**Background**

A marine survey company records temperature and salinity in the open sea, for weeks at a time and far from any ship. Its technicians build and look after their own vehicles. They need a winged ocean glider: an uncrewed underwater drone that travels by changing its buoyancy, and that can also run level under its own power for short stretches.

**Goals**

- Dive repeatedly to 1,000 m, with a pressure proof test at 1.25 times that depth.
- Cover ground at 0.4 m/s through the water when gliding.
- Stay at sea for three weeks without service.
- Carry 3 kg of instruments, including a conductivity and temperature sensor and an echo sounder that looks at the seabed during the dive.
- Run level for an hour at a time, and steer both then and when gliding.
- Come up unaided from any depth if main power or control fails.
- Report position and data by satellite at the surface, and be visible at night.

**Constraints**

- At most 2.4 m long, 1.4 m across the wings and 60 kg, for a van and a small boat.
- One crane hook, up to 50 mm thick, lifts it. Alongside the boat, the tail body takes a sideways push of 200 N.
- Sea water from 2 to 30 °C; a sunlit deck at up to 50 °C.
- The company's instruments and connectors screw into 7/16-20 UNF O-ring ports.
- The main batteries must travel by air without dangerous-goods handling. Technicians change them with hand tools, disturbing as few hull seals as possible.
- It must be switched off from outside, without opening the hull.
- About 30 are built a year. This is a premium product: a lost vehicle costs far more than a dearer part.

# The design

## What the depth, speed and weeks at sea ask

**1. Loads.** At 1,000 m the sea presses with 1,025 × 9.81 × 1,000 = 10.1 MPa; the proof test is 12.6 MPa.

**2. Buoyancy.** I choose 850 cm³ of change, half each way: 0.85 × 1.025 / 2 = 0.436 kg, or 4.3 N. On a 26° path, 1.9 N of that drives the glider. At 0.445 m/s along the path (0.4 m/s level) and 0.041 m² of frontal area, this covers a drag coefficient of 0.45. A smooth body with thin wings should stay below that.

**3. Energy.** Alkaline C cells fly without dangerous-goods handling. Two packs, of 110 and 60 cells, hold (85 + 46) Ah × 12 V, the mean as they run down from 15 V, = 1,572 Wh, or 75 Wh a day for 21 days.

## A dry hull between two flooded ends

**4. Layout.** A dry cylinder, 215 mm across, holds the oil engine aft, the fixed battery in the middle and a sliding battery forward. The bladder sits just behind the aft cap, so the oil line is short. The nose and aft fairing are flooded and carry no pressure.

**5. Ribbed aluminium tubes.** A plain 5.5 mm wall held only at its far ends would buckle near 2E/(1−ν²)·(t/D)³ = 2.7 MPa. A plain wall that survives the proof test needs about 9 mm, and adds some 5 kg over 1,150 mm, more than the payload. So 6061-T6 tubes keep 5.5 mm and gain ribs 4 mm wide and 10 mm deep, with at most 44 mm clear between them. Two O-rings of 198 × 3.5 mm seal each of six joints.

**6. Caps.** The aft cap is a 28 mm floor with a 36 mm hole for the tail. As a loosely held disc it sees 1.24 × 12.6 × (92/28)² = 169 MPa in the proof test, and the hole can double that. 337 MPa is beyond 6061-T6, so this cap is 7075-T6, which yields at some 400 MPa in thick plate.

The fore cap has a spare port for one more wet instrument, 48 mm from its middle. As a loosely held disc, its 22 mm floor sees 1.24 × 12.6 × (65/22)² = 136 MPa at the middle in the proof test, and 0.68 and 0.46 of that round and across the port. The port's edge then sees (3 × 0.68 − 0.46) × 136 = 215 MPa, against 240 MPa for 6061-T6. The echo sounder's port, 35 mm from the middle, sees (3 × 0.83 − 0.71) × 136 = 242 MPa, just over the limit, and the conductivity probe's port, 36 mm from the middle, sees about 241 MPa. The tie screw's hole in the middle would see 2 × 136 = 272 MPa, which is beyond 6061-T6. The dome's wall holds the floor's edge, so the true stress is lower, but at the middle and at these two sensors' ports the cap relies on that hold. How much it helps must be worked out before the proof test; if it is too little, this cap needs 7075-T6 or a thicker floor.

## Moving oil against 10 MPa

**7. Pump and bladder, not a piston against the sea.** A 50 mm piston would need 20 kN and a 433 mm stroke to displace 850 cm³. A small pump can work slowly instead. Oil leaves a 130 mm reservoir, whose piston moves 64 of its 67 mm, and fills a nitrile bladder outside.

- Pump: 0.8 cm³ × 10.1 MPa / 2π = 1.3 N m, about 1.5 with losses; the geared motor gives 1.8.
- Time: at 375 rpm it moves 5 cm³/s, so a filling takes 170 s.
- Energy: 15 V × 5.5 A × 170 s = 3.9 Wh a dive.

**8. Return without the pump.** The hull is held 0.3 bar below the atmosphere, which pushes the reservoir piston with 398 N. The spring resists with at most 160 N. A solenoid valve opens the way back.

## Pointing and steering

**9. The battery sets the pitch.** A separate 3 kg weight would need 142 mm of travel each way and use up the payload. The forward pack with its carriage weighs about 8.5 kg and does the same in 50 mm: 8.5 × 50 / 51 = 8 mm of shift in the centre of gravity. It runs on two 12 mm guides. Held upright it weighs 83 N; the stepper and Tr10x2 screw give 250 N, and the screw holds without power.

**10. A rudder, not a rolling battery.** Rolling turns a glider through the lift of its wings, which is almost absent when it runs level. The price of a rudder is a shaft seal. The sea pushes the 8 mm shaft inward with 508 N; on its thrust washer that costs about 508 × 0.1 × 5.3 mm = 0.3 N m. The blade and seals add less than that, and the drive gives 1 N m. A pin in a slot stops the blade at 38°.

**11. Level running.** A sealed 30 W motor turns a shrouded propeller at 2,400 rpm with 0.1 N m. An hour takes 30 Wh, 1.9% of the store.

**12. A titanium boom** joins the tail to the hull and carries its leads dry. 200 N at the tail collar, 470 mm from the fore weld, gives 94 N m / 770 mm³ = 122 MPa, against 275 MPa yield.

## Getting it back

**13. Drop weight.** A stainless weight of 0.8 kg in water hangs on a burn wire. Released with the bladder empty, it leaves 0.804 − 0.436 = 0.37 kg of lift. A 9 V reserve pack runs the watchdog, burn wire, modem and strobe.

**14. Surface and deck.** With the battery run forward the nose sinks and lifts the tail, so the antenna and strobe stand on the fin. A welded bail bolts to two hull rings. It stands about 10 mm ahead of the centre of gravity, so the glider hangs about 4° tail-down; 66 mm further forward that would be about 30°, and it could swing into the crew as it leaves the deck. Of the 530 N that 54 kg weighs, the aft screw takes 411 N, and the strip bends under 411 × 67 mm = 28 N m. That is 35 MPa, against some 105 MPa where welding has softened it. The sea shortens the hull between the rings, so the fore end of the strip has a slot and slides under its screw. The strip ends there, and the bail is 12 mm rod: 105 mm more strip and a wider bail of 16 mm rod would weigh 0.1 kg more in water, and leave the payload about 0.04 kg short.

**15. Outside switch.** A magnet screwed into the aft cap works a reed switch through solid metal. Taking it out stops every drive.

## How it is made at 30 a year

- Tubes, rings, caps, piston and posts: turned; ports and flats milled. Wetted hull parts are hard anodised and painted, and a zinc anode protects each cap.
- Tie plate, manifold, wing rails: milled.
- Nose, fin, rudder, shroud, propeller, covers, bladder spool, battery cradles: nylon powder printing, which needs no tooling and allows inner ducts.
- Aft fairing: rotationally moulded HDPE, a 700 mm hollow shape from a simple mould.
- Wings: routed from ABS plate, with seats on both faces so that one wing fits either side.
- Bladder halves: moulded nitrile, vulcanised at the seam.
- Reservoir cover, front plate, carriage plates, trays: laser cut.
- Bought: motors, pumps, valves, lead screw, bearings, seals, packs, sensors, modem, antenna, connectors.

## Cables

Tail leads run through the boom. Wet units screw into ports or plug onto bulkhead connectors, so no loose cable passes the hull. The moving battery's lead rolls in a U; the science board's lead passes it in a fixed conduit.

## Assembly and service

1. Join boom and aft cap; fit connectors, spool, bladder, weight guide and tail.
2. Fit the posts, the aft tray and the oil engine, then the aft board, the reservoir and the main tray with its board; slide on the aft tube.
3. Fit pitch drive, fixed battery, ballast, sliding battery and front plate.
4. Slide on the fore hull as one unit. One M5 screw into the tie rod shuts the fore cap; draw the vacuum.
5. Fit fairing, drop weight, rudder, fin, propeller, nose and wings; trim in a tank.

For new batteries, vent the hull, remove nose and fore cap, and draw off the fore hull at the joint behind both packs. Two of the six joints open.

## Check against the brief

| Target | Verdict |
|---|---|
| 1,000 m, proof at 1.25 times | Not shown: first yield is estimated at 12.8 MPa, barely above the proof pressure, and the fore cap's sum as a loose disc puts it lower still. Stresses at the ribs and ports, with tolerances, come first, then any change of wall or alloy, then the test |
| 0.4 m/s | To be tested; between 30 and 2 °C sea water gets 0.6% denser, worth about 0.3 kg on 51 kg, and what this and the hull's shrinkage leave of the 0.436 kg is still to be worked out |
| Three weeks | To be tested: eight dives a day take 31 of 75 Wh and leave 1.8 W for the rest, before cold losses; the two sensors draw 1.3 W when on, so a power budget with their duty and the level runs is needed |
| 3 kg payload | Not yet shown: 0.24 kg of sensors and 2.81 kg of ballast to exchange make 3.05 kg as drawn, by estimated weights; if the boom's bulkhead and the tail's relief valve weigh more than 0.05 kg, it is missed again, and other parts must be lightened; to be confirmed by weighing |
| Level hour, steering | Energy met; speed and turning to be tested |
| Unaided ascent | Missed if the rudder's seal leaks, as the hull can then flood through the boom; otherwise 0.37 kg of lift remains after lost power or control; the release itself is to be tested at depth |
| Satellite link, visibility | To be tested afloat |
| Length, span | Met: 2,105 mm with antenna; 1,240 mm |
| 60 kg | Met by estimate: 51 to 54 kg, settled by tank trim |
| 50 mm hook | Fits: 69 mm clear under the bail; proof lift to be tested |
| 200 N on the tail | Met at the boom; printed shroud and fin to be tested |
| 2 to 30 °C water, 50 °C deck | To be tested: the acetal piston's 0.5 mm of play lasts to about 60 °C, but a dark hull in the sun can get hotter than the deck; if its temperature, still to be estimated, passes that, it needs lighter paint or the piston more play |
| Ports | Met: the probe and the echo sounder's connector have theirs, and one more 7/16-20 port in the fore cap is plugged until used |
| Battery freight and change | Met for the main packs; the small reserve is lithium |
| Outside switch | Met |
| Cost | Not costed |

Weak spots:

- The boom opens into the hull, so a leaking rudder seal can flood it. More than about 0.36 litre cancels the emergency lift. A bulkhead with solid pins for the leads and a sealed coaxial one for the antenna must close the boom's fore end, and be tested at proof pressure; the tail, then cut off from the hull's relief valve, needs its own, or a leak at depth can leave it under pressure on deck. Still to be worked out are how 14 pins and the coaxial line fit the boom's 21 mm bore, how the leads join on both sides, and where the valve goes.
- In warm water the reservoir seal may drag more than the spring pushes near the end of the stroke; a small boost pump draws in that last oil.

The model that follows doesn't yet have the boom's bulkhead or the tail's relief valve. Both hold up its release, and no glider should be dived without them.

design.py (build123d, millimetres) builds the pieces and their assembly, and ends with product, the parts list, where each made piece names the folder of its shop programs. Its other words: bodies: what moves as one, the first standing still; joins: how the copies of a body hold; joints: a tree, each at 0 in the pose drawn; holds_by: the pair that keeps a setting, or hand, or load; stops: copies that meet at the end of a range; couples: gears, screws, belts and cables; springs: their two ends; order: each copy with the way it comes from, and how far; show: about six seconds of the product at work; yearly: how many are made in a year; spec: the ratings, loads, sizes and flows of such a product; drives: what moves each axis; tools: tool points with their payload; balances: it walks, flies, swims or balances; unit: two parts of one bought reducer or screw; harnesses: wires and cables with their ends, holds and runs, cut to length. Part 1 of 4:

FILE: design.py
"""Winged ocean glider: oil buoyancy engine, sliding pitch battery, rudder and auxiliary propeller."""
from collections import namedtuple
from functools import cache
from math import acos, atan2, cos, degrees, hypot, pi, radians, sin, sqrt, tan

from build123d import *


# Stations run forward from the tail along x. Pairs are (y, z) from the hull's axis; starboard is -y.
AXIS_Z = 114
FORE, AFT, UP, DOWN, PORT, STARBOARD = (1, 0, 0), (-1, 0, 0), (0, 0, 1), (0, 0, -1), (0, 1, 0), (0, -1, 0)

# Pressure hull, for 1,000 m: it is proof-tested at 1.25 times that depth, and the ribbed tubes buckle at 1.9 times. Two O-rings of 198 x 3.5 seal each joint.
HULL_D, SEAL_BORE, RING_BORE = 215, 204, 184
TUBE_RIBS, RIB_W, RIB_START = (7, 6, 8), 4, 24
DOWEL_D, DOWEL_L, DOWEL_IN, DOWEL_R = 4, 28, 9, 95.5  # a dowel clocks each joint, and enters the first rib before the O-rings grip
PRY_D, PRY_DEPTH, PRY_SLOTS = 14, 3, [(side * (HULL_D / 2 + 2), 0) for side in (-1, 1)]
Spigot = namedtuple("Spigot", "d length root width grooves")
HULL_SPIGOT = Spigot(SEAL_BORE - 0.2, 22, 198.4, 4.5, (4, 12))
AFT_CAP_X, CAP_WALL, AFT_TUBE_X, FORE_CAP_X, FORE_FACE_X, DOME_WALL = 564, 28, 610, 1760, 1858, 22
RING_X, RING_BAND = (1099, 1397), 16
SERVICE_X = 945  # the hull parts here, aft of both packs, and no tube is longer than a boring bar reaches from its two ends
LONG_RING_RIBS, LONG_RING_ROOT = 2, 8
CAP_IN_X = AFT_CAP_X + CAP_WALL
TUBE_X = (AFT_TUBE_X, RING_X[0] + RING_BAND / 2, RING_X[1] + RING_BAND / 2)
TUBE_L = (SERVICE_X - AFT_TUBE_X, RING_X[1] - RING_X[0] - RING_BAND, FORE_CAP_X - TUBE_X[2])
# Ports are 7/16-20 UNF, with an AS568-012 ring on the fitting's neck; a cone leads the ring into its seat.
PORT_D, PORT_PITCH, PORT_DRILL, PORT_STEM, PORT_NECK, PORT_SEAT, PORT_SEAT_L, PORT_MOUTH = 11.11, 1.27, 9.9, 9.5, 9.4, 12.3, 2.6, 13.2
OIL_PORT, DEPTH_PORT, BURN_PORT, CONSOLE_PORT, RUN_AT, AFT_ANODE = (50, 0), (-30, 42), (31, -29), (38, -50), (12, -61), (-30, -46)
CTD_PORT, SONAR_PORT, VACUUM_PORT, RELIEF_PORT, SPARE_PORT, FORE_ANODE = (-30, 20), (32, 14), (-35, -16), (35, -16), (29, 38), (6, 42)  # the spare port is plugged until one more wet instrument needs it
RUN_D, RUN_IN, RUN_SWITCH_L = 8, 7, 30  # the run plug's magnet works a reed switch through the aft cap's wall
RUN_LOCK = 1.4  # an O-ring, squeezed in a recess this deep under the knob, keeps the run plug from backing out
WET_PLUG_L, CTD_L, CTD_TIP, CELL_D = 22, 86, 22, 10

# Nose and aft fairing, both flooded
NOSE_X, NOSE_SEAT, NOSE_SEAT_L, NOSE_SCREW_X, NOSE_SCREWS = 1770, 204, 20, 1780, (45, 135, 225, 315)
NOSE_OUT = [(107.5, 20), (105, 60), (96, 120), (78, 180), (50, 228), (26, 248), (0, 255)]  # (radius, length)
NOSE_IN = [(104.5, 26), (102, 59.5), (93, 119.5), (75.2, 179), (47.7, 226), (24.5, 245.4), (0, 252)]
NOSE_PORTS = [(1858, 14, 16), (1848, 46, 18)]  # station, angle to starboard, diameter
FAIRING_X, FAIRING_END, FAIRING_R, FAIRING_MOUTH, FAIRING_WALL = 215, 915, 114, 38.5, 4
FAIRING_CONE, FAIRING_BLEND = 12, 400
FAIRING_SCREW_X, FAIRING_SCREWS = AFT_TUBE_X - 9, range(0, 360, 72)
SPACER_D, SPACER_L, BELLY_SLOT = 8, 7, 18  # the moulding floats on five spacers, 2.5 clear of the hull
HATCH, HATCH_WAY, COVER_T = [(355, 49), (550, 55)], [(374, 30), (530, 36)], 2.5  # (station, half width)
HATCH_WAY_R, HATCH_SCREWS = 10, [(x, a) for x in (364, 445, 526) for a in (-28, 28)]
SIDE_X, SIDE_ANGLE, SIDE_L, SIDE_W, SIDE_PITCH, SIDE_WAY = 503, 58, 68, 18, 50, 10
DRAIN_X, DRAIN_D, HAND_X, HAND_D = 760, 8, 539, 72

# Wings, rails and lifting bail
WING = [(108.5, 1102, 1326, 16), (250, 1102, 1305, 14), (400, 1108, 1264, 11.5), (530, 1117, 1214, 9), (620, 1125, 1177, 7)]  # span, trailing edge, leading edge, thickness
WING_X, WING_EDGE, WING_PAD, WING_SCREW_Y, WING_SCREWS = sum(RING_X) / 2, 1.6, 12, 122, range(-44, 45, 22)
WING_PEG, PIN_L = -60, 20  # a peg lets the wing on one way round only
RAIL_L, RAIL_Y, RAIL_Z, RAIL_ANGLE, RAIL_SEAT, RAIL_SINK, RAIL_SINK_L = 330, 134, -37, 100, 113.5, 13, 20
POCKETS, POCKET_Z, TRIM_D, TRIM_L = [22 * k - 99 for k in range(10)], -27.5, 14, 18
STRIP_X, STRIP_END, STRIP_W, STRIP_T, STRIP_RELIEF = 1083, 1413, 20, 16, 10
STRIP_Z = sqrt((HULL_D / 2) ** 2 - (STRIP_RELIEF / 2) ** 2)
SLIDE_SHOULDER, SLIDE_HEAD, SLIDE_THREAD, STRIP_SLIDE = (8, 10), (13, 6), (6, 9), 1.4  # as the sea shortens the hull, the strip slides under a shoulder screw in the fore ring
BAIL_X, BAIL_D, BAIL_H, BAIL_BEND, BAIL_RISE, BAIL_FALL = 1118, 12, 75, 48, 90, 90  # close over the centre of gravity, with a crown of four diameters, which the rod takes without being softened

# Tail
COLLAR_X, COLLAR_END, COLLAR_D, COLLAR_BORE, COLLAR_FLOOR_X = 74, 295, 66, 35, 90
WAIST_D, WAIST_X = 45, (226, 278)
FLAT_Z, FLAT_X = 28, (136, 214)
BOOM_D, BOOM_BORE, BOOM_SEAT, BOOM_FLANGE, BOOM_STOP = 25, 21, 36, 6, 8
BOOM_SPIGOT = Spigot(BOOM_SEAT - 0.1, 18, 32.8, 2.7, (4, 10))
BOOM_L = AFT_CAP_X - COLLAR_END - 2 * BOOM_STOP
BOOM_SCREWS = [(y, z) for y in (-17.5, 17.5) for z in (-17.5, 17.5)]
SEAT_PINS, SEAT_PIN_D, SEAT_PIN_L, SEAT_PIN_IN = [(-9.5, -9.5), (9.5, -9.5)], 3, 12, 5  # they take the rudder motor's torque
SEAT_END = COLLAR_END - BOOM_SPIGOT.length
RUDDER_X, RUDDER_Z, RUDDER_TOP, RUDDER_NOSE, RUDDER_CHORDS, RUDDER_SCREW_Z = 155, 35, 225, 7, (76, 64), 50
HELM_RANGE, STOP_R, STOP_W, STOP_Z = 38, 20, 5, 24  # a pin in the rudder's foot runs in a slot of the collar
HELM_Z, HELM_SCREWS, MAGNET_L = 1.5, (-23, -14), 2.5  # a Hall sensor reads the angle of a magnet on the stock
FIN_X, FIN_CHORDS, FIN_T, SHOE_X, SHOE_W, SHOE_T = 163, (49, 31), 16, (172, 213), 32, 8
FIN_SCREWS, FIN_CABLE_X = [(x, y) for x in (177, 205) for y in (-11.5, 11.5)], 190
FIN_PLUG_D, FIN_PLUG_Z, FIN_RECESS = 10, (6.4, 26), 11  # the fin plugs onto a concentric connector in the collar
HEAD_Z, HEAD_D, HEAD_X, HEAD_END, HEAD_BORE, HEAD_SOCKET, STROBE_X, STROBE_D = 240, 26, 147, 198, 18, 25, 179, 10
SLEEVE_X, SLEEVE_END, SLEEVE_THREAD, WHIP_X, WHIP_D, WHIP_FLANGE_X = 14, 58, 22, -80, 18, 40
MITRE_TEETH, MITRE_MODULE, MITRE_BACK, MITRE_SCREW, MITRE_BORE = 20, 1, 17, 13.8, 6
GLAND_THREAD, GLAND_FLANGE, STOCK_D, STOCK_GROOVES = 24, 3.5, 8, (23.5, 27.5)
SERVO_X, SERVO_L, SERVO_SCREWS = 178, 81, (-9.5, 9.5)
THRUSTER_D, THRUSTER_L, PROP_X, PROP_R, PROP_PITCH = 34, 36, 34, 33, 55
DUCT_OUT, DUCT_IN = [(37, 0), (45, 36), (41, 64)], [(35, 0), (36, 36), (39, 64)]  # (radius, station)
SHROUD_SCREWS = [(22.5 * sin(radians(a)), 22.5 * cos(radians(a))) for a in (60, 180, 300)]

# Bladder and drop weight, inside the fairing
BLADDER_X, BLADDER_L, BLADDER_R, BLADDER_WALL, SPOUT_D, SPOUT_L = 478, 35, (35, 76), 2, 9, 16
BARB_D, BARB_L = 10.6, 5  # each ear clamp closes behind a barb
CHEEK_D, CHEEK_T, CHEEK_X = 112, 3, (BLADDER_X - BLADDER_L - 1, BLADDER_X + BLADDER_L + 1)  # the bladder lies between two cheeks
CLAMP_X, CLAMP_L, CLAMP_EAR, CLAMP_T = 422, 28, 19.5, 6
DROP_X, DROP_D, DROP_L, DROP_ROOF, DROP_SEAT, DROP_WAY = 380, 60, 43, -25, -45, 64  # 0.8 kg in water: it leaves 0.37 kg of lift with the bladder empty
BURN_WAY = (20, -21)  # the burn wire's plug passes the aft cheek here
LINK_AF, KEYHOLE_Y, KEYHOLE_D = 6, 20, 18  # with the weight off, the burn wire's link slides to a keyhole and drops out

# Chassis
POSTS, POST_AF, STUD_L, PLATE_T, BULKHEAD_D = [(-55, 55), (55, 55), (-75, -28), (75, -28)], 10, 13, 5, 178
BASE_X, BASE_T, COVER_X, TIE_X, FRONT_X = 864, 6, 983, 1365, 1764
POST_X = (CAP_IN_X, BASE_X + BASE_T, COVER_X + PLATE_T)
POST_L = (BASE_X - POST_X[0], COVER_X - POST_X[1], TIE_X - POST_X[2])
WIRE_WAYS, WIRE_WAY_D = [(-36, 70), (36, 70)], 14
TIE_RIB, TIE_RIB_W, TIE_BOSS, TIE_BLEND = 20, 6, 26, 8.5  # ribs carry the tie rod's 2 kN to the posts, and keep the pitch drive in line
TIE_ROD_D, TIE_ROD_X, TIE_ROD_END, TIE_SEAT = 8, TIE_X - TIE_RIB - 10, FORE_FACE_X - 25, 16
# Three runners carry the chassis on the hull's ribs, and their ramps lead each rib over the bulkheads.
RUNNERS, RUNNER_T, RUNNER_H, RUNNER_TONGUE, RUNNER_RAMP, RUNNER_TAIL = (0, 150, 210), 6, 16, 7, 18, 40
RUNNER_R, RUNNER_SCREW_R, RUNNER_GAP = RING_BORE / 2 - 0.2, 80, 2  # screwed at the fore end; the aft end slides on a pin as the plastic warms
SCALLOPS = [(BULKHEAD_D / 2, 36, *arc) for arc in ((220, 320), (-1, 26), (154, 181))]  # radius, width, from and to in degrees
Tray = namedtuple("Tray", "length z notches windows")
AFT_TRAY, MAIN_TRAY = Tray(POST_L[0], 30, (66, 36), [(160, 34, 116, 32)]), Tray(POST_L[2], 16, (24, 84), [(110, 0, 140, 76)])
TRAY_T, TRAY_W, TAB_W, TAB_Y, TAB_L, TAB_SCREW = 2, 124, 20, 52, 19, 12
AFT_PROBE, FORE_PROBE, CONDUIT, CONDUIT_D = (0, -78), (0, -84), (30, 76), 10
COMPASS, COMPASS_Y, COMPASS_SCREWS = (16, 30, 56), -79, (-9, 9)  # across the hull from the power leads, and clear of the cells

# Oil engine: 850 cm3, which makes the glider 0.43 kg light or heavy
PUMP, PUMP_L, BELL_L, PUMP_MOTOR_L, PUMP_MOTOR_D, PUMP_PILOT = (-16, -40), 58, 38, 100, 42, 26
MANIFOLD_T, MANIFOLD_Y, MANIFOLD_H, VALVE_Y, RETURN_Z = 34, (-44, 38), 64, 20, -17
MANIFOLD_X = BASE_X - MANIFOLD_T
BELL_X = MANIFOLD_X - PUMP_L - BELL_L
SUCTION, DELIVERY, OUTLET, RETURN = (PUMP[0] - 8, PUMP[1]), (PUMP[0] + 8, PUMP[1]), (VALVE_Y, PUMP[1]), (VALVE_Y, RETURN_Z)
BOOST_PORTS, BOOST_SCREWS, BOOST_FLANGE, BOOST_H = (-8, 8), (-15.5, 15.5), 4, 58  # a gear pump on the manifold feeds the piston pump at 1.5 bar
MANIFOLD_SCREWS = [(-32, -8), (2, -8), (16, -55)]
PUMP_SCREWS = [(y, z) for y in (-19, 19) for z in (-19, 19)]
BELL_SCREWS = [(17.5 * cos(radians(a)), 17.5 * sin(radians(a))) for a in (45, 135, 225, 315)]
BELL_WINDOWS, STEADY_EARS = (11, 27), (-31, 31)
BARREL_BORE, BARREL_D, PISTON_L, PISTON_FLOOR, OIL_STROKE = 130, 135, 36, 7.5, 67
OIL_USED = 64  # all the oil moves the piston this far, so the sea never presses it on the cover
VALVE_BORE, VALVE_NOSE, VALVE_GROOVE, VALVE_GROOVE_W = 7, 30, 26.6, 2.1  # an O-ring on each valve's nose parts its two sides
BASE_SPIGOT = Spigot(BARREL_BORE - 0.15, 10, 125.2, 4, (3,))
PISTON_X, PISTON_GROOVE = POST_X[1] + BASE_SPIGOT.length, 6
LINE_D, LINE_BEND, LINE_ANGLE, LINE_SOCKET = 6, 24, 35, 8
LINE_X = (CAP_IN_X + LINE_SOCKET, MANIFOLD_X - LINE_SOCKET)

# Batteries: sticks of five alkaline C cells
STICK_D, STICK_L = 27, 255
ROW = STICK_D * sin(radians(60))
PITCH_STICKS = [(STICK_D * y, ROW * z) for z, row in {1: (0.5, 1.5, 2.5), 0: (1, 2), -1: (0.5, 1.5, 2.5), -2: (1, 2), -3: (0.5,)}.items() for k in row for y in (-k, k)]
PITCH_EDGE = [(0.5, -3), (1, -2), (2, -2), (2.5, -1), (2, 0), (2.5, 1), (1.5, 1), (0.5, 1)]
PITCH_RIM = [(side * STICK_D * y, ROW * z) for side in (1, -1) for y, z in PITCH_EDGE[::side]]
FIXED_STICKS = [(STICK_D * (k - (n - 1) / 2), -22 - ROW * (5 - n)) for n in (5, 4, 3) for k in range(n)]
FIXED_X = POST_X[2] + (POST_L[2] - STICK_L) / 2
# Bars, jars and trim weights make it neutral and level in sea water. Together they balance at the payload's place, and the longer port bar offsets the pump.
BALLAST, BALLAST_L, BALLAST_Y, BALLAST_Z, BALLAST_SCREWS = (18, 40), (89, 157), 79, 1, (-12, 12)
BALLAST_SPOTS = [(y, BALLAST_Z + z) for y in (BALLAST_Y, -BALLAST_Y) for z in BALLAST_SCREWS]
PACK_GAP, PACK_LAP, KEEPER_Y, KEEPER_Z, KEEPER_T, KEEPER_AT = 3, 15, 62, -42, 8, 8.5  # the fixed pack drops out between the posts once its keepers are off
JARS, JAR_D, JAR_L, CRADLE_T, CLIP_T = [(-24, -48), (24, -48)], 42, 54, 3, 2.2  # a jar of 12 g holds 60 mL of stainless shot, which packs to 4.8 g a mL

# Pitch drive and roll trim. The stepper's face is NEMA 17.
PITCH_TRAVEL, BUFFER_L, GUIDE_D, BUSH_D, SCREW_Z = 50, 12, 12, 14, 56
GUIDE_X = TIE_X + PLATE_T
PILOT_D, PILOT_L = (7, 9), PLATE_T - 0.5  # each guide stands in reamed holes, aft and fore
CARRIAGE_X = GUIDE_X + BUFFER_L + PITCH_TRAVEL
# Each end of the pack stands in a cup that is spigoted into its plate. The rods clamp the plates on spacers, and a foam pad takes up the pack's length.
CUP_FLOOR, CUP_DEPTH, CUP_WALL, CUP_GAP, CUP_SPIGOT, PACK_SPACER_D, PAD_T, PAD_FITTED = 1, 10, 1.6, 0.3, 18, 8, 5, 3
CUP_X, PACK_SPAN = CARRIAGE_X + PLATE_T, STICK_L + 2 * CUP_FLOOR + PAD_FITTED
PACK_X = CUP_X + CUP_FLOOR
PACK_RODS, NUT_SCREWS = [(-77, 0), (77, 0), (0, -2 * ROW)], (-12, 12)
BLOCK_W, BLOCK_L, BLOCK_WINDOWS = 42, 46, (10, 23)
BLOCK_X = TIE_X - BLOCK_L
NEMA_17 = [(y, z) for y in (-15.5, 15.5) for z in (-15.5, 15.5)]
PITCH_POT, LIMIT, LIMIT_L, LIMIT_OUT = (-32, 48), (60, 30), 30, BUFFER_L - 3  # the sensors stay clear of a stalled carriage
POT_L, POT_BOSS = 140, 14  # on its boss, the pitch potentiometer has 8 mm of stroke left beyond either squeezed buffer
ROLL_T, ROLL_R, ROLL_SLOT, ROLL_RANGE, ROLL_PIVOT = 8, 74, 55, 30, 14
SONAR_TILT, SONAR_T, SONAR_KNEE, SONAR_FOOT, SONAR_LEG, SONAR_AT, SONAR_SCREWS = 64, 2, -34, 19, 58, 38, (-11, 11)
SONAR_FOOT_Z = SONAR_KNEE - 11

# Boards: length, width, and each JST plug's series, place from the middle, turn and nets
Board = namedtuple("Board", "length width plugs")
BOARD_T, STANDOFF_L, STANDOFF_D, BOARD_EDGE = 1.6, 10, 4.2, 5
AFT_BOARD_X, MAIN_BOARD_X, SCIENCE_Z = 752, 1098, 40
AFT_BOARD = Board(144, 96, {
    "J1": ("VH", (36, 23), 90, "+15V GND"), "J2": ("PH", (36, 6), 90, "MAIN_TX AFT_TX RUN GND"), "J3": ("VH", (-6, -40), 0, "PUMP_15V GND PUMP_PWM PUMP_TACHO"),
    "J4": ("XH", (36, -10), 90, "AUX_15V VALVE"), "J5": ("PH", (36, -25), 90, "RESERVE GND"), "J6": ("PH", (-64, -22), 90, "RUDDER_A RUDDER_B +3V3 GND ENC_A ENC_B"),
    "J7": ("XH", (-64, 0), 90, "THRUST GND THRUST_PWM"), "J8": ("PH", (-64, 15), 90, "+3V3 GND DEPTH"), "J9": ("XH", (-42, 41), 0, "BURN GND"), "J10": ("PH", (-42, -41), 0, "LEAK GND"),
    "J11": ("PH", (-64, 28), 90, "KEY GND"), "J12": ("PH", (-55, -35), 90, "+3V3 GND HELM"), "J13": ("XH", (64, -19), 90, "BOOST GND"), "J14": ("PH", (64, 10), 90, "MODEM GND TO_MODEM FROM_MODEM"),
    "J15": ("PH", (-53, 24), 90, "STROBE GND"), "J16": ("PH", (-24, 41), 0, "CONSOLE_OUT GND CONSOLE_IN")})
MAIN_BOARD = Board(140, 104, {
    "J1": ("VH", (38, 41), 0, "PACK1 GND"), "J2": ("VH", (52, 41), 0, "PACK2 GND"), "J3": ("VH", (-62, 28), 90, "AFT_15V GND"), "J4": ("PH", (-62, 9), 90, "MAIN_TX AFT_TX RUN GND"),
    "J5": ("PH", (-62, -9), 90, "+3V3 GND OIL"), "J6": ("PH", (-29, 40), 0, "AUX_15V GND TO_SCIENCE FROM_SCIENCE GND"), "J7": ("XH", (62, 12), 90, "A1 A2 B1 B2"),
    "J8": ("PH", (62, -8), 90, "+3V3 GND PITCH LIMIT_15V GND AFT_LIMIT"), "J9": ("ZH", (-48, -12), 90, "+3V3 GND SCL SDA")})
SCIENCE_BOARD = Board(84, 46, {
    "J1": ("PH", (21, 12), 0, "+15V GND TO_SCIENCE FROM_SCIENCE GND"), "J2": ("XH", (-22, 12), 0, "CTD_15V GND TO_CTD FROM_CTD"), "J3": ("PH", (-2, 12), 0, "SONAR_15V GND TO_SONAR FROM_SONAR"),
    "J4": ("PH", (24, -17), 0, "LIMIT_15V GND FORE_LIMIT"), "J5": ("PH", (-24, -17), 0, "LEAK GND")})
MODEM, MODEM_AT, MODEM_EARS, SMA_Y = (60, 42, 18), (745, -8), (-35, 35), 4  # under the aft tray, near its middle
RESERVE, RESERVE_AT, RESERVE_EARS, DRIER_AT = (72, 54, 20), (1230, -34), (-41, 41), (1235, 38)


# ---------------------------------------------------------------- features that many pieces share
Bore = namedtuple("Bore", "at way d depth tap thread pitch sink ream flat cone", defaults=(0, 0, 0, 0, False, False, 90))
COARSE = {2: 0.4, 3: 0.5, 4: 0.7, 5: 0.8, 6: 1, 8: 1.25}
CLEAR = {2: 2.4, 3: 3.4, 4: 4.5, 5: 5.5, 6: 6.6, 8: 8.4}
ON_FLOOR = (Align.CENTER, Align.CENTER, Align.MIN)


def tapped(at, way, size, thread, depth=None, pitch=None):
    """A tapped hole, drilled past its thread. Depths are to the drill's tip."""
    pitch = pitch or COARSE[size]
    core = round(size - pitch + 0.01, 1)
    return Bore(at, way, core, depth or round(thread + 1.7 * pitch + 0.3 * core, 1), size, thread, pitch)


def port(at, way, depth, flat=False, thread=PORT_STEM + 2):
    """A 7/16-20 UNF port with the seat of its O-ring."""
    return [Bore(at, way, PORT_DRILL, depth, PORT_D, thread, PORT_PITCH, flat=flat), Bore(at, way, PORT_SEAT, PORT_SEAT_L, sink=PORT_MOUTH, flat=True, cone=60)]


def section(outside, inside=None):
    """Half section of a round piece, from rows of (diameter, z) that both rise in z."""
    inside = inside or [(0, outside[0][1]), (0, outside[-1][1])]
    corners = list(dict.fromkeys((d / 2, 0, z) for d, z in [*outside, *inside[::-1]]))
    return Face(Wire.make_polygon(corners))


def drill(holes):
    for hole in holes:
        rows = [(hole.d, 0), (hole.d, hole.depth - (0 if hole.flat else hole.d / 2 / tan(radians(59)))), (0, hole.depth)]
        if hole.tap:
            rows[:1] = [(hole.tap, 0), (hole.tap, hole.thread), (hole.d, hole.thread)]
        if hole.sink:
            rows[:1] = [(hole.sink, 0), (hole.d, (hole.sink - hole.d) / 2 / tan(radians(hole.cone / 2)))]
        cutter = Solid.revolve(section([(rows[0][0], -1), *rows]), 360, Axis.Z)
        add(Plane(hole.at, z_dir=hole.way).location * cutter, mode=Mode.SUBTRACT)


def rod(d, z0, z1, at=((0, 0),), mode=Mode.ADD):
    with Locations(*[(x, y, z0) for x, y in at]):
        Cylinder(d / 2, z1 - z0, align=ON_FLOOR, mode=mode)


def block(x, y, z, mode=Mode.ADD):
    with Locations((x[0], y[0], z[0])):
        Box(x[1] - x[0], y[1] - y[0], z[1] - z[0], align=Align.MIN, mode=mode)


def hexagon(flats, z0, z1, mode=Mode.ADD):
    with BuildSketch(Plane.XY.offset(z0)) as outline:
        RegularPolygon(flats / 2, 6, major_radius=False)
    extrude(outline.sketch, z1 - z0, mode=mode)


def spigot(size, shoulder, way):
    """Rows of a spigot with its O-ring grooves and lead-in."""
    rows = [(size.d, 0)]
    for g in size.grooves:
        rows += [(size.d, g), (size.root, g), (size.root, g + size.width), (size.d, g + size.width)]
    rows += [(size.d, size.length - 1), (size.d - 1.2, size.length)]
    return [(d, shoulder + way * z) for d, z in rows][::way]


def ray(angle):
    """Outward from the hull's axis, so many degrees from the top toward starboard."""
    return Vector(0, -sin(radians(angle)), cos(radians(angle)))


def rim(radius, angle, z):
    """Mouth and way of a radial hole in a round piece whose z points forward."""
    out = Vector(ray(angle).Y, ray(angle).Z, 0)
    return tuple(out * radius + Vector(0, 0, z)), tuple(-out)


def on_cone(x, angle, proud=0):
    """Mouth and way of a hole square to the fairing's cone."""
    out = ray(angle) * cos(radians(FAIRING_CONE)) - Vector(sin(radians(FAIRING_CONE)), 0, 0)
    radius = FAIRING_MOUTH + (x - FAIRING_X) * tan(radians(FAIRING_CONE))
    return tuple(Vector(x, 0, 0) + ray(angle) * radius + out * proud), tuple(-out)


def kidneys(rows):
    """Curved slots about the hull's axis, which lighten a bulkhead."""
    with BuildSketch() as slots:
        for radius, width, start, end in rows:
            SlotArc(Edge.make_circle(radius, start_angle=start, end_angle=end), width)
    return slots.sketch


def corners(board):
    return [(x * (board.length / 2 - BOARD_EDGE), y * (board.width / 2 - BOARD_EDGE)) for x in (-1, 1) for y in (-1, 1)]


def tabs(tray):
    return [(y, tray.z - TAB_SCREW) for y in (-TAB_Y, TAB_Y)]


# ---------------------------------------------------------------- pressure hull
RIB = [(SEAL_BORE, 0), (RING_BORE + 2, 0), (RING_BORE, 1), (RING_BORE, RIB_W - 1), (RING_BORE + 2, RIB_W), (SEAL_BORE, RIB_W)]


def tube_rows(length, ribs):
    mouth, pitch = [(SEAL_BORE + 1.8, 0), (SEAL_BORE, 2.5)], (length - 2 * RIB_START - RIB_W) / (ribs - 1)
    inside = [*mouth, *[(d, RIB_START + k * pitch + z) for k in range(ribs) for d, z in RIB], *[(d, length - z) for d, z in mouth[::-1]]]
    return [(HULL_D - 1, 0), (HULL_D, 0.5), (HULL_D, length - 0.5), (HULL_D - 1, length)], inside


def rib_holes(length):
    return [Bore((0, DOWEL_R, z), way, DOWEL_D + 0.3, RIB_W + 3, sink=DOWEL_D + 0.9) for z, way in ((RIB_START, UP), (length - RIB_START, DOWN))]


def hull_tube(length, ribs):
    with BuildPart() as tube:
        revolve(section(*tube_rows(length, ribs)), Axis.Z)
        drill(rib_holes(length))
    return tube.part


def make_aft_tube():
    return hull_tube(TUBE_L[0], TUBE_RIBS[0])


def make_bay_tube():
    return hull_tube(TUBE_L[1], TUBE_RIBS[1])


def make_fore_tube():
    return hull_tube(TUBE_L[2], TUBE_RIBS[2])


def dowel_hole(shoulder, way):
    return Bore((0, DOWEL_R, shoulder + way * HULL_SPIGOT.length), (0, 0, -way), DOWEL_D, DOWEL_IN + 2, ream=True)


def pry_slots(shoulder, way):
    """Two notches in a spigot's shoulder, from which the tube is levered off."""
    rod(PRY_D, *sorted((shoulder, shoulder - way * PRY_DEPTH)), PRY_SLOTS, Mode.SUBTRACT)


RING_SHOULDERS, LONG_RING_SHOULDERS = (-RING_BAND / 2, RING_BAND / 2), (SERVICE_X - RING_X[0], RING_BAND / 2)


def ring_rows(shoulders, ribs):
    """A spigot beyond either shoulder; a ring that has ribs is thinned between them like a tube."""
    start, end, root = shoulders[0] - HULL_SPIGOT.length, shoulders[1] + HULL_SPIGOT.length, shoulders[0] + LONG_RING_ROOT - RIB_W
    pitch = (-RING_BAND / 2 - root) / (ribs + 1)
    bays = [(d, root + k * pitch + z) for k in range(ribs + 2) for d, z in RIB][3:-3] if ribs else []
    return ([*spigot(HULL_SPIGOT, shoulders[0], -1), *[(HULL_D, z) for z in shoulders], *spigot(HULL_SPIGOT, shoulders[1], 1)],
            [(RING_BORE + 2, start), (RING_BORE, start + 1), *bays, (RING_BORE, end - 1), (RING_BORE + 2, end)])


def ring_holes(shoulders):
    """Blind, for the bail, the wing rails and the dowels."""
    return [*[tapped(*rim(HULL_D / 2, a, 0), 6, 10.5) for a in (0, RAIL_ANGLE, -RAIL_ANGLE)], *map(dowel_hole, shoulders, (-1, 1))]


def hull_ring(shoulders, ribs=0):
    with BuildPart() as ring:
        revolve(section(*ring_rows(shoulders, ribs)), Axis.Z)
        drill(ring_holes(shoulders))
        for shoulder, way in zip(shoulders, (-1, 1)):
            pry_slots(shoulder, way)
    return ring.part


def make_long_ring():
    return hull_ring(LONG_RING_SHOULDERS, LONG_RING_RIBS)


def make_joining_ring():
    return hull_ring(RING_SHOULDERS)


CAP_L = AFT_TUBE_X - AFT_CAP_X
CAP_END = CAP_L + HULL_SPIGOT.length
AFT_CAP_ROWS = ([(144, 0), (204, 22), (HULL_D, CAP_WALL), (HULL_D, CAP_L), *spigot(HULL_SPIGOT, CAP_L, 1)],
                [(BOOM_SEAT + 1.4, 0), (BOOM_SEAT, 2), (BOOM_SEAT, CAP_WALL - 1), (BOOM_SEAT + 2, CAP_WALL), (172, CAP_WALL), (RING_BORE, CAP_WALL + 6), (RING_BORE, CAP_END - 1), (RING_BORE + 2, CAP_END)])
AFT_CAP_WET = [*[h for p in (OIL_PORT, DEPTH_PORT, BURN_PORT, CONSOLE_PORT) for h in port((*p, 0), UP, CAP_WALL + 4)],
               *[tapped((*p, 0), UP, 4, 11.5) for p in BOOM_SCREWS], tapped((*AFT_ANODE, 0), UP, 6, 11), tapped((*RUN_AT, 0), UP, RUN_D, RUN_IN + 1.5, pitch=1)]
AFT_CAP_DRY = [*port((*OIL_PORT, CAP_WALL), DOWN, 18), *[tapped((*p, CAP_WALL), DOWN, 6, STUD_L + 1) for p in POSTS], tapped((*RUN_AT, CAP_WALL), DOWN, RUN_D, RUN_IN + 1.5, pitch=1),
               *[tapped((*p, CAP_WALL), DOWN, 4, 9.5) for p in (*tabs(AFT_TRAY), *[(PUMP[0] + y, PUMP[1]) for y in STEADY_EARS])], tapped((*AFT_PROBE, CAP_WALL), DOWN, 3, 7)]
AFT_CAP_RIM = [*[tapped(*rim(HULL_D / 2, a, FAIRING_SCREW_X - AFT_CAP_X), 5, 8.5) for a in FAIRING_SCREWS], dowel_hole(CAP_L, 1)]


def make_aft_cap():
    with BuildPart() as cap:
        revolve(section(*AFT_CAP_ROWS), Axis.Z)
        drill(AFT_CAP_WET)
        drill(AFT_CAP_DRY)
        drill(AFT_CAP_RIM)
        pry_slots(CAP_L, 1)
    return cap.part


DOME_L, DOME_BAND = FORE_FACE_X - FORE_CAP_X, NOSE_X - FORE_CAP_X
FORE_CAP_ROWS = ([*spigot(HULL_SPIGOT, 0, -1), (HULL_D, 0), (HULL_D, DOME_BAND), (NOSE_SEAT, DOME_BAND), (NOSE_SEAT, DOME_BAND + NOSE_SEAT_L - 2), (196, 44), (176, 62), (150, 79), (114, DOME_L)],
                 [(RING_BORE + 2, -HULL_SPIGOT.length), (RING_BORE, 1 - HULL_SPIGOT.length), (RING_BORE, 10), (178, 16), (178, 43), (164, 58), (140, 73), (130, DOME_L - DOME_WALL), (0, DOME_L - DOME_WALL), (0, DOME_L)])
FORE_CAP_WET = [*port((0, 0, DOME_L), DOWN, TIE_SEAT, flat=True), Bore((0, 0, DOME_L), DOWN, CLEAR[5], DOME_WALL + 3), *[h for p in (CTD_PORT, SONAR_PORT, VACUUM_PORT, RELIEF_PORT, SPARE_PORT) for h in port((*p, DOME_L), DOWN, DOME_WALL + 4)],
                tapped((*FORE_ANODE, DOME_L), DOWN, 6, 11), *[tapped((y, SONAR_FOOT_Z, DOME_L), DOWN, 4, 9.5) for y in SONAR_SCREWS]]
FORE_CAP_RIM = [*[tapped(*rim(NOSE_SEAT / 2, a, NOSE_SCREW_X - FORE_CAP_X), 4, 8) for a in NOSE_SCREWS], dowel_hole(0, -1)]


def make_fore_cap():  # dome
    with BuildPart() as cap:
        revolve(section(*FORE_CAP_ROWS), Axis.Z)
        drill(FORE_CAP_WET)
        drill(FORE_CAP_RIM)
        pry_slots(0, -1)
    return cap.part


TIE_ROD_L, TIE_ROD_THREAD = TIE_ROD_END - TIE_ROD_X, TIE_RIB + 30
TIE_ROD_HOLE = tapped((0, 0, TIE_ROD_L), DOWN, 5, 23)


def make_tie_rod():
    with BuildPart() as tie:
        rod(TIE_ROD_D, 0, TIE_ROD_L)
        drill([TIE_ROD_HOLE])
    return tie.part


STEM_ROWS = [(PORT_NECK, -PORT_STEM), (PORT_D, 0.9 - PORT_STEM), (PORT_D, -PORT_SEAT_L), (PORT_NECK, -PORT_SEAT_L), (PORT_NECK, 0)]
PLUG_AF, PLUG_HEAD = 14, 6
PLUG_ROWS = ([*STEM_ROWS, (16.2, 0), (16.2, PLUG_HEAD - 1), (13.6, PLUG_HEAD)], None)


def make_port_plug():
    with BuildPart() as plug:
        revolve(section(*PLUG_ROWS), Axis.Z)
        hexagon(PLUG_AF, -PORT_STEM, PLUG_HEAD, Mode.INTERSECT)
    return plug.part


# ---------------------------------------------------------------- nose, fairing and covers
def sonar_seat(along):
    """A plane on the underside of the altimeter bracket's leg, in the bracket's frame; z is the beam."""
    tilt = radians(SONAR_TILT)
    beam, leg = Vector(0, -sin(tilt), cos(tilt)), Vector(0, cos(tilt), sin(tilt))
    return Plane(Vector(0, SONAR_KNEE, 2 * SONAR_T) - beam * SONAR_T + leg * along, x_dir=(1, 0, 0), z_dir=beam)


def make_nose():
    socket, inlet = FORE_FACE_X + CTD_L + 0.5 - NOSE_X, NOSE_OUT[-1][1] - 10
    duct = Vector(*CTD_PORT, socket + 4) - Vector(0, 0, inlet)
    with BuildPart() as nose:
        with BuildSketch(Plane.XZ):
            with BuildLine():
                Spline(*NOSE_OUT, tangents=((0, 1), (-1, 0)))
                Spline(*NOSE_IN, tangents=((0, 1), (-1, 0)))
                Line(NOSE_OUT[-1], NOSE_IN[-1])
                seat = NOSE_SEAT / 2 + 0.15
                Polyline(NOSE_OUT[0], (HULL_D / 2, 0), (seat + 1, 0), (seat, 1), (seat, NOSE_SEAT_L), NOSE_IN[0])
            make_face()
        revolve(axis=Axis.Z)
        drill([Bore(*rim(HULL_D / 2, a, NOSE_SCREW_X - NOSE_X), CLEAR[4], 9, sink=9) for a in NOSE_SCREWS])
        drill([Bore(*rim(HULL_D / 2, a, x - NOSE_X), d, 25) for x, a, d in NOSE_PORTS])  # the cell's water leaves here
        rod(CELL_D + 10, inlet - 4, inlet + 8)  # a duct leads the water that meets the tip through the conductivity cell
        rod(CTD_TIP + 6, socket - 8, socket + 8, [CTD_PORT])
        with Locations(Plane((0, 0, inlet), z_dir=duct)):
            rod(CELL_D + 4, 0, duct.length)
            rod(CELL_D, -3, duct.length + 7, mode=Mode.SUBTRACT)
        drill([Bore((*CTD_PORT, socket - 8), UP, CTD_TIP + 0.8, 8, sink=CTD_TIP + 3, flat=True), Bore((0, 0, NOSE_OUT[-1][1]), DOWN, CELL_D + 3, 10, flat=True)])
        beam = sonar_seat(SONAR_AT)
        drill([Bore(beam.origin + Vector(0, 0, FORE_FACE_X - NOSE_X), beam.z_dir, 44, 120)])  # altimeter's window
    return nose.part


def fairing_skin(inner, outer):
    """Half section of a skin between two offsets from the fairing's outside."""
    cone, edges, ends = radians(FAIRING_CONE), [], []
    level = FAIRING_X + (FAIRING_R - FAIRING_MOUTH) / tan(cone) + FAIRING_BLEND * tan(cone / 2)
    for off in (inner, outer):
        arc = [(level - (FAIRING_BLEND + off) * sin(a), FAIRING_R - FAIRING_BLEND + (FAIRING_BLEND + off) * cos(a)) for a in (cone, cone / 2, 0)]
        mouth, edge = (FAIRING_X, FAIRING_MOUTH + off / cos(cone)), (FAIRING_END, FAIRING_R + off)
        edges += [Edge.make_line(mouth, arc[0]), Edge.make_three_point_arc(*arc), Edge.make_line(arc[2], edge)]
        ends.append((mouth, edge))
    return Face(Wire(edges + [Edge.make_line(a, b) for a, b in zip(*ends)]))


def hatch_outline(rows, radius):
    with BuildSketch() as outline:
        Polygon(*[(x, -y) for x, y in rows], *rows[::-1], align=None)
        fillet(outline.vertices(), radius)
    return outline.sketch


SIDE_SCREWS = [(SIDE_X + k * SIDE_PITCH / 2, SIDE_ANGLE) for k in (-1, 1)]
FAIRING_HOLES = [*[Bore(tuple(Vector(FAIRING_SCREW_X, 0, 0) + ray(a) * FAIRING_R), tuple(-ray(a)), SPACER_D + 0.2, 8) for a in FAIRING_SCREWS],
                 *[Bore(*on_cone(*p), 4, 8) for p in HATCH_SCREWS + SIDE_SCREWS], Bore(*on_cone(SIDE_X, SIDE_ANGLE), SIDE_WAY, 10),
                 Bore((DRAIN_X, 0, -FAIRING_R), UP, DRAIN_D, 12)]


def make_aft_fairing():
    with BuildPart() as fairing:
        revolve(fairing_skin(-FAIRING_WALL, 0), Axis.X)
        extrude(hatch_outline(HATCH_WAY, HATCH_WAY_R), FAIRING_R, mode=Mode.SUBTRACT)
        rod(DROP_WAY, -FAIRING_R, 0, [(DROP_X, 0)], Mode.SUBTRACT)  # the drop weight's way out
        rod(HAND_D, -FAIRING_R - 1, 0, [(HAND_X, 0)], Mode.SUBTRACT)  # flood port, and the way to the run plug, the burn wire's plug and the anode
        block((0, DROP_X), (-BELLY_SLOT / 2, BELLY_SLOT / 2), (-FAIRING_R, 0), Mode.SUBTRACT)  # turned upward, it lets the fairing off past the rudder's stock
        drill(FAIRING_HOLES)
    return fairing.part


def make_hatch():
    with BuildPart() as hatch:
        revolve(fairing_skin(0, COVER_T), Axis.X)
        extrude(hatch_outline(HATCH, 6), 2 * FAIRING_R, mode=Mode.INTERSECT)
        drill([Bore(*on_cone(*p, COVER_T), 3.6, 6) for p in HATCH_SCREWS])
    return hatch.part


def make_side_cover():
    at, way = on_cone(SIDE_X, SIDE_ANGLE)
    with BuildPart() as cover:
        revolve(fairing_skin(0, COVER_T), Axis.X)
        with BuildSketch(Plane(at, x_dir=Vector(on_cone(*SIDE_SCREWS[1])[0]) - Vector(at), z_dir=way)):
            RectangleRounded(SIDE_L, SIDE_W, 5)
        extrude(amount=8, both=True, mode=Mode.INTERSECT)
        drill([Bore(*on_cone(*p, COVER_T), 3.6, 6) for p in SIDE_SCREWS])
    return cover.part


SONAR_W = 36


def make_altimeter_bracket():
    with BuildPart() as bracket:
        block((-SONAR_W / 2, SONAR_W / 2), (SONAR_KNEE - SONAR_FOOT, SONAR_KNEE), (0, SONAR_T))
        revolve(bracket.faces().sort_by(Axis.Y)[-1], Axis((0, SONAR_KNEE, 2 * SONAR_T), (1, 0, 0)), SONAR_TILT)
        with BuildSketch(sonar_seat(SONAR_LEG / 2)):
            Rectangle(SONAR_W, SONAR_LEG)
        extrude(amount=-SONAR_T)
        seat = sonar_seat(SONAR_AT)
        drill([Bore(seat.origin + Vector(y, 0, 0), -seat.z_dir, CLEAR[4], 5) for y in SONAR_SCREWS])
        drill([Bore((y, SONAR_FOOT_Z, 0), UP, CLEAR[4], 5) for y in SONAR_SCREWS])
    return bracket.part


# ---------------------------------------------------------------- wings and lifting bail
def foil(span, trailing, leading, thick):
    """A NACA four-digit section with a blunt trailing edge."""
    shares = [1 - cos(pi * k / 20) for k in range(11)]
    half = [5 * (thick - 0.3 * WING_EDGE) * (0.2969 * sqrt(s) - 0.126 * s - 0.3516 * s ** 2 + 0.2843 * s ** 3 - 0.1036 * s ** 4) + s * WING_EDGE / 2 for s in shares]
    upper = [Vector(leading - WING_X - s * (leading - trailing), span, h) for s, h in zip(shares, half)]
    points = upper[::-1] + [Vector(p.X, p.Y, -p.Z) for p in upper[1:]]
    return Face(Wire([Edge.make_spline(points, parameters=list(range(len(points)))), Edge.make_line(points[-1], points[0])]))


WING_HOLES = [Bore((x, WING_SCREW_Y, WING_PAD / 2), DOWN, CLEAR[5 if x in WING_SCREWS else DOWEL_D], WING_PAD + 3) for x in (WING_PEG, *WING_SCREWS)]
PAD_Y = RAIL_Y + 0.5


def make_wing():
    with BuildPart() as wing:
        loft([foil(*row) for row in WING])
        for z in ((WING_PAD / 2, WING_PAD), (-WING_PAD, -WING_PAD / 2)):  # a seat on either face, so that one wing fits both sides
            block((-RAIL_L / 2, RAIL_L / 2), (0, PAD_Y), z, Mode.SUBTRACT)
        drill(WING_HOLES)
    return wing.part


RAIL_HOLES = [*[tapped((x, WING_SCREW_Y, -WING_PAD / 2), DOWN, 5, 14.5) for x in WING_SCREWS], *[Bore((x, WING_SCREW_Y, -WING_PAD / 2), DOWN, DOWEL_D, PIN_L / 2 + 2, ream=True) for x in (WING_PEG, -WING_PEG)],
              *[tapped((x, RAIL_Y, POCKET_Z), STARBOARD, TRIM_D, TRIM_L + 1, pitch=1.5) for x in POCKETS]]


RAIL_TIP, RAIL_ROUND = 116, 58
RAIL_FLAT = RAIL_L / 2 - sqrt(RAIL_ROUND ** 2 - (RAIL_ROUND - RAIL_Y + RAIL_TIP) ** 2)


def make_wing_rail():
    out = ray(-RAIL_ANGLE)
    with BuildPart() as rail:
        with BuildSketch(Plane.XY.offset(RAIL_Z)):
            with BuildLine():
                Polyline((-RAIL_L / 2, RAIL_TIP), (-RAIL_L / 2, 95), (RAIL_L / 2, 95), (RAIL_L / 2, RAIL_TIP))
                Line((-RAIL_FLAT, RAIL_Y), (RAIL_FLAT, RAIL_Y))
                for side in (-1, 1):
                    TangentArc((side * RAIL_FLAT, RAIL_Y), (side * RAIL_L / 2, RAIL_TIP), tangent=(side, 0))
            make_face()
        extrude(amount=-RAIL_Z - WING_PAD / 2)
        Cylinder(HULL_D / 2, 2 * RAIL_L, rotation=(0, 90, 0), mode=Mode.SUBTRACT)
        for x in RING_X:
            seat = Vector(x - WING_X, 0, 0) + out * RAIL_SEAT
            drill([Bore(seat, -out, CLEAR[6], 12), Bore(seat + out * RAIL_SINK_L, -out, RAIL_SINK, RAIL_SINK_L, flat=True)])
        drill(RAIL_HOLES)
    return rail.part


TRIM_ROWS, SLOT_W, SLOT_DEPTH = ([(TRIM_D - 2, 0), (TRIM_D, 1), (TRIM_D, TRIM_L - 1), (TRIM_D - 2, TRIM_L)], None), 2.5, 2


def make_trim_weight():
    with BuildPart() as weight:
        revolve(section(*TRIM_ROWS), Axis.Z)
        block((-TRIM_D, TRIM_D), (-SLOT_W / 2, SLOT_W / 2), (TRIM_L - SLOT_DEPTH, TRIM_L), Mode.SUBTRACT)
    return weight.part


STRIP_L, STRIP_R, STRIP_EDGE = STRIP_END - STRIP_X, 5, 0.5
STRIP_HOLE = Bore((RING_X[0] - STRIP_X, 0, STRIP_T), DOWN, CLEAR[6], STRIP_T + 3, sink=13.4)
STRIP_SLOT_AT, STRIP_SLOTS = (RING_X[1] - STRIP_X, 0, STRIP_T), [(SLIDE_HEAD[0] + 0.6, SLIDE_HEAD[1] + 0.1), (SLIDE_SHOULDER[0] + 0.2, STRIP_T)]  # width and depth


def make_bail_strip():
    with BuildPart() as strip:
        with BuildSketch():
            RectangleRounded(STRIP_L, STRIP_W, STRIP_R, align=(Align.MIN, Align.CENTER))
        extrude(amount=STRIP_T)
        chamfer(strip.edges().group_by(Axis.Z)[-1], STRIP_EDGE)  # the edge that a hand on the bail meets
        block((0, STRIP_L), (-STRIP_RELIEF / 2, STRIP_RELIEF / 2), (0, 1), Mode.SUBTRACT)  # it sits on the hull along two edges
        drill([STRIP_HOLE])
        for width, depth in STRIP_SLOTS:
            with BuildSketch(Plane(STRIP_SLOT_AT)):
                SlotCenterToCenter(STRIP_SLIDE, width)
            extrude(amount=-depth, mode=Mode.SUBTRACT)
    return strip.part


BAIL_SPARE = 16  # each leg is bent this much longer, and milled flat
BAIL_LEGS = [(BAIL_H - BAIL_BEND * (1 - cos(radians(a)))) / sin(radians(a)) + BAIL_SPARE for a in (BAIL_RISE, BAIL_FALL)]
BAIL_START = (-BAIL_SPARE * cos(radians(BAIL_RISE)), -BAIL_SPARE * sin(radians(BAIL_RISE)))


def make_bail():
    with BuildPart() as bail:
        with BuildLine() as path:
            leg = PolarLine(BAIL_START, BAIL_LEGS[0], BAIL_RISE)
            crown = JernArc(leg @ 1, leg % 1, BAIL_BEND, -BAIL_RISE - BAIL_FALL)
            PolarLine(crown @ 1, BAIL_LEGS[1], -BAIL_FALL)
        with BuildSketch(Plane(leg @ 0, z_dir=leg % 0)):
            Circle(BAIL_D / 2)
        sweep(path=path.line)
        split(bisect_by=Plane.XZ, keep=Keep.BOTTOM)
    return bail.part

# ---------------------------------------------------------------- tail
def make_boom_tube():
    with BuildPart() as tube:
        rod(BOOM_D, 0, BOOM_L)
        rod(BOOM_BORE, 0, BOOM_L, mode=Mode.SUBTRACT)
    return tube.part


BOOM_END_ROWS = ([*spigot(BOOM_SPIGOT, 0, -1), (59, 0), (59, BOOM_FLANGE), (32, BOOM_FLANGE), (30, BOOM_FLANGE + 1), (30, 20)],
                 [(BOOM_BORE + 1, -BOOM_SPIGOT.length), (BOOM_BORE, 0.5 - BOOM_SPIGOT.length), (BOOM_BORE, BOOM_STOP), (BOOM_D + 0.2, BOOM_STOP), (BOOM_D + 0.2, 19.5), (BOOM_D + 1.2, 20)])
BOOM_END_HOLES = [*[Bore((*p, 0), UP, CLEAR[4], BOOM_FLANGE + 2) for p in BOOM_SCREWS], *[Bore((*p, -BOOM_SPIGOT.length), UP, SEAT_PIN_D, SEAT_PIN_IN + 2, ream=True) for p in SEAT_PINS]]


def make_boom_fitting():
    with BuildPart() as fitting:
        revolve(section(*BOOM_END_ROWS), Axis.Z)
        drill(BOOM_END_HOLES)
    return fitting.part


COLLAR_L, COLLAR_FLOOR, WAIST = COLLAR_END - COLLAR_X, COLLAR_FLOOR_X - COLLAR_X, [x - COLLAR_X for x in WAIST_X]
COLLAR_ROWS = ([(55, 0), (62, 4), (COLLAR_D, 12), (COLLAR_D, WAIST[0]), (WAIST_D, WAIST[0]), (WAIST_D, WAIST[1]), (COLLAR_D, WAIST[1]), (COLLAR_D, COLLAR_L - 1), (COLLAR_D - 2, COLLAR_L)],
               [(0, 0), (0, COLLAR_FLOOR), (COLLAR_BORE, COLLAR_FLOOR), (COLLAR_BORE, COLLAR_L - 20), (BOOM_SEAT, COLLAR_L - 19), (BOOM_SEAT, COLLAR_L - 2), (BOOM_SEAT + 1.4, COLLAR_L)])
COLLAR_AFT = [*port((0, 0, 0), UP, COLLAR_FLOOR + 4), *[tapped((*p, 0), UP, 3, 9) for p in SHROUD_SCREWS]]
COLLAR_FORE = [tapped((*p, COLLAR_L), DOWN, 4, 11.5) for p in BOOM_SCREWS]
GLAND_AT = (0, FLAT_Z, RUDDER_X - COLLAR_X)
COLLAR_TOP = [Bore(GLAND_AT, STARBOARD, GLAND_THREAD - 1.5, 22, GLAND_THREAD, 18.5, 1.5, flat=True), Bore(GLAND_AT, STARBOARD, 25.2, 2.8, sink=26.2, flat=True, cone=60),
              *port((0, FLAT_Z, FIN_CABLE_X - COLLAR_X), STARBOARD, 20, thread=15), *[tapped((y, FLAT_Z, x - COLLAR_X), STARBOARD, 3, 9) for x, y in FIN_SCREWS]]
STOP_ARC = HELM_RANGE - degrees((STOP_W - DOWEL_D) / 2 / STOP_R)


def make_tail_collar():
    with BuildPart() as collar:
        revolve(section(*COLLAR_ROWS), Axis.Z)
        block((-COLLAR_D, COLLAR_D), (FLAT_Z, COLLAR_D), [x - COLLAR_X for x in FLAT_X], Mode.SUBTRACT)
        drill(COLLAR_AFT + COLLAR_FORE + COLLAR_TOP)
        with BuildSketch(Plane((0, STOP_Z, GLAND_AT[2]), x_dir=DOWN, z_dir=PORT)):
            SlotArc(Edge.make_circle(STOP_R, start_angle=-STOP_ARC, end_angle=STOP_ARC), STOP_W)
        extrude(amount=COLLAR_D / 2, mode=Mode.SUBTRACT)
    return collar.part


SEAT_HOLE_D, SEAT_HOLE_L, SEAT_THROAT = SEAT_PIN_D + 0.2, SEAT_PIN_L - SEAT_PIN_IN + 1, 2.6  # a push fit as printed


def make_drive_seat():
    outside, bore, groove, whole = COLLAR_BORE - 0.4, 23, 12.7, (COLLAR_FLOOR_X, SEAT_END)
    with BuildPart() as seat:
        rod(outside, *whole)
        rod(bore, *whole, mode=Mode.SUBTRACT)
        for half, floor in ((bore / 2, 0), (outside / 2, 4)):  # open over the gears, and a closed tube round the motor
            block((-half, half), (floor, 20), (COLLAR_FLOOR_X, SERVO_X), Mode.SUBTRACT)
        rod(outside, SERVO_X - 3, SERVO_X)  # the motor's wall
        rod(12.2, SERVO_X - 3, SERVO_X, mode=Mode.SUBTRACT)
        rod(CLEAR[2], SERVO_X - 3, SERVO_X, [(y, 0) for y in SERVO_SCREWS], Mode.SUBTRACT)
        block((-4, 4), (-12, HELM_Z), (RUDDER_X - 30, RUDDER_X - 8))  # the angle sensor's pedestal
        drill([Bore((0, HELM_Z, RUDDER_X + x), STARBOARD, 1.8, 7) for x in HELM_SCREWS])
        for x, y in (((groove, 20), (-2.5, 2.5)), ((-20, -groove), (-2.5, 2.5)), ((-3, 3), (groove, 20))):  # ways of the thruster's, the sensor's and the fin's wires
            block(x, y, whole, Mode.SUBTRACT)
        for ends in ((COLLAR_FLOOR_X, RUDDER_X - 34), (SERVO_X + SERVO_L - 6, SEAT_END)):
            block((-20, 20), (-2.5, 20), ends, Mode.SUBTRACT)
        with BuildSketch(Plane.XY.offset(SEAT_END)):  # each pin's hole opens into the bore by a throat narrower than the pin
            with Locations(*SEAT_PINS):
                Circle(SEAT_HOLE_D / 2)
            for at in SEAT_PINS:
                SlotCenterPoint(Vector(at) / 2, at, SEAT_THROAT)
        extrude(amount=-SEAT_HOLE_L, mode=Mode.SUBTRACT)
    return seat.part


GLAND_FOOT, GLAND_LEAD = MITRE_BACK - FLAT_Z, 1
GLAND_ROWS = ([(GLAND_THREAD - 2, GLAND_FOOT), (GLAND_THREAD, GLAND_FOOT + 1), (GLAND_THREAD, -2.8), (22, -2.8), (22, 0), (29.5, 0), (29.5, GLAND_FLANGE)],
              [(13.6, GLAND_FOOT), (12.99, GLAND_FOOT + 0.3), (12.99, GLAND_FOOT + 5), (10.6, GLAND_FOOT + 5), (10.6, GLAND_FOOT + 5.5), (STOCK_D, GLAND_FOOT + 5.5), (STOCK_D, GLAND_FLANGE - GLAND_LEAD / 2 / tan(radians(30))), (STOCK_D + GLAND_LEAD, GLAND_FLANGE)])
GLAND_AF = 27


def make_rudder_gland():  # seat for a 686 bearing
    with BuildPart() as gland:
        revolve(section(*GLAND_ROWS), Axis.Z)
        block((-20, 20), (-GLAND_AF / 2, GLAND_AF / 2), (GLAND_FOOT, GLAND_FLANGE), Mode.INTERSECT)
    return gland.part


STOCK_FOOT, STOCK_TOP, STOCK_FLAT, JOURNAL = 8.5, 60, 3, STOCK_D - 0.05
STOCK_COLLAR = FLAT_Z + GLAND_FLANGE + 1
STOCK_SHOULDER = MITRE_BACK + 5.4  # clear of the bearing, so that the thrust washer takes the sea's push on the stock
STOCK_ROWS = ([(MITRE_BORE - 0.8, STOCK_FOOT), (MITRE_BORE, STOCK_FOOT + 0.4), (MITRE_BORE, STOCK_SHOULDER), (JOURNAL, STOCK_SHOULDER),
               *[row for g in STOCK_GROOVES for row in ((JOURNAL, g), (5.6, g), (5.6, g + 2), (JOURNAL, g + 2))],
               (JOURNAL, STOCK_COLLAR), (13, STOCK_COLLAR), (13, RUDDER_Z), (STOCK_D, RUDDER_Z), (STOCK_D, STOCK_TOP - 0.6), (STOCK_D - 1.2, STOCK_TOP)], None)
STOCK_HOLE = tapped((0, -STOCK_FLAT, RUDDER_SCREW_Z), PORT, 3, 8.2)
STOCK_FLATS = [(STOCK_FLAT, (RUDDER_Z + 4, STOCK_TOP)), (2.5, (STOCK_FOOT, MITRE_BACK - 1))]


def make_rudder_stock():
    with BuildPart() as stock:
        revolve(section(*STOCK_ROWS), Axis.Z)
        for flat, z in STOCK_FLATS:
            block((-5, 5), (-5, -flat), z, Mode.SUBTRACT)
        drill([STOCK_HOLE])
    return stock.part


STOP_HOLE = Bore((-STOP_R, 0, RUDDER_Z), UP, DOWEL_D, STOP_Z + DOWEL_L + 3 - RUDDER_Z, ream=True)


def make_rudder():
    with BuildPart() as rudder:
        for z, chord in zip((RUDDER_Z, RUDDER_TOP), RUDDER_CHORDS):
            with BuildSketch(Plane.XY.offset(z)):
                with BuildLine():
                    ThreePointArc((0, -RUDDER_NOSE), (RUDDER_NOSE, 0), (0, RUDDER_NOSE))
                    TangentArc((0, RUDDER_NOSE), (-chord, 0.8), tangent=(-1, 0))
                    Line((-chord, 0.8), (-chord, -0.8))
                    TangentArc((0, -RUDDER_NOSE), (-chord, -0.8), tangent=(-1, 0))
                make_face()
        loft(ruled=True)
        with BuildSketch(Plane.XY.offset(RUDDER_Z)):  # D-shaped socket
            Circle(STOCK_D / 2 + 0.1)
            with Locations((0, -STOCK_FLAT - 2)):
                Rectangle(10, 4, mode=Mode.SUBTRACT)
        extrude(amount=STOCK_TOP + 1 - RUDDER_Z, mode=Mode.SUBTRACT)
        rod(STOCK_D + 0.2, RUDDER_Z, RUDDER_Z + 4.5, mode=Mode.SUBTRACT)
        side = (0, -RUDDER_NOSE, RUDDER_SCREW_Z)
        drill([Bore(side, PORT, CLEAR[3], 6), Bore(side, PORT, 6.2, 1.5, flat=True), Bore((0, 0, RUDDER_TOP), DOWN, 4.3, 13, sink=5.5), STOP_HOLE])
    return rudder.part


PIVOT_HOLE = Bore((RUDDER_X, 0, HEAD_Z - HEAD_D / 2), UP, 4, 12, ream=True)
STROBE_Z = HEAD_Z + 7
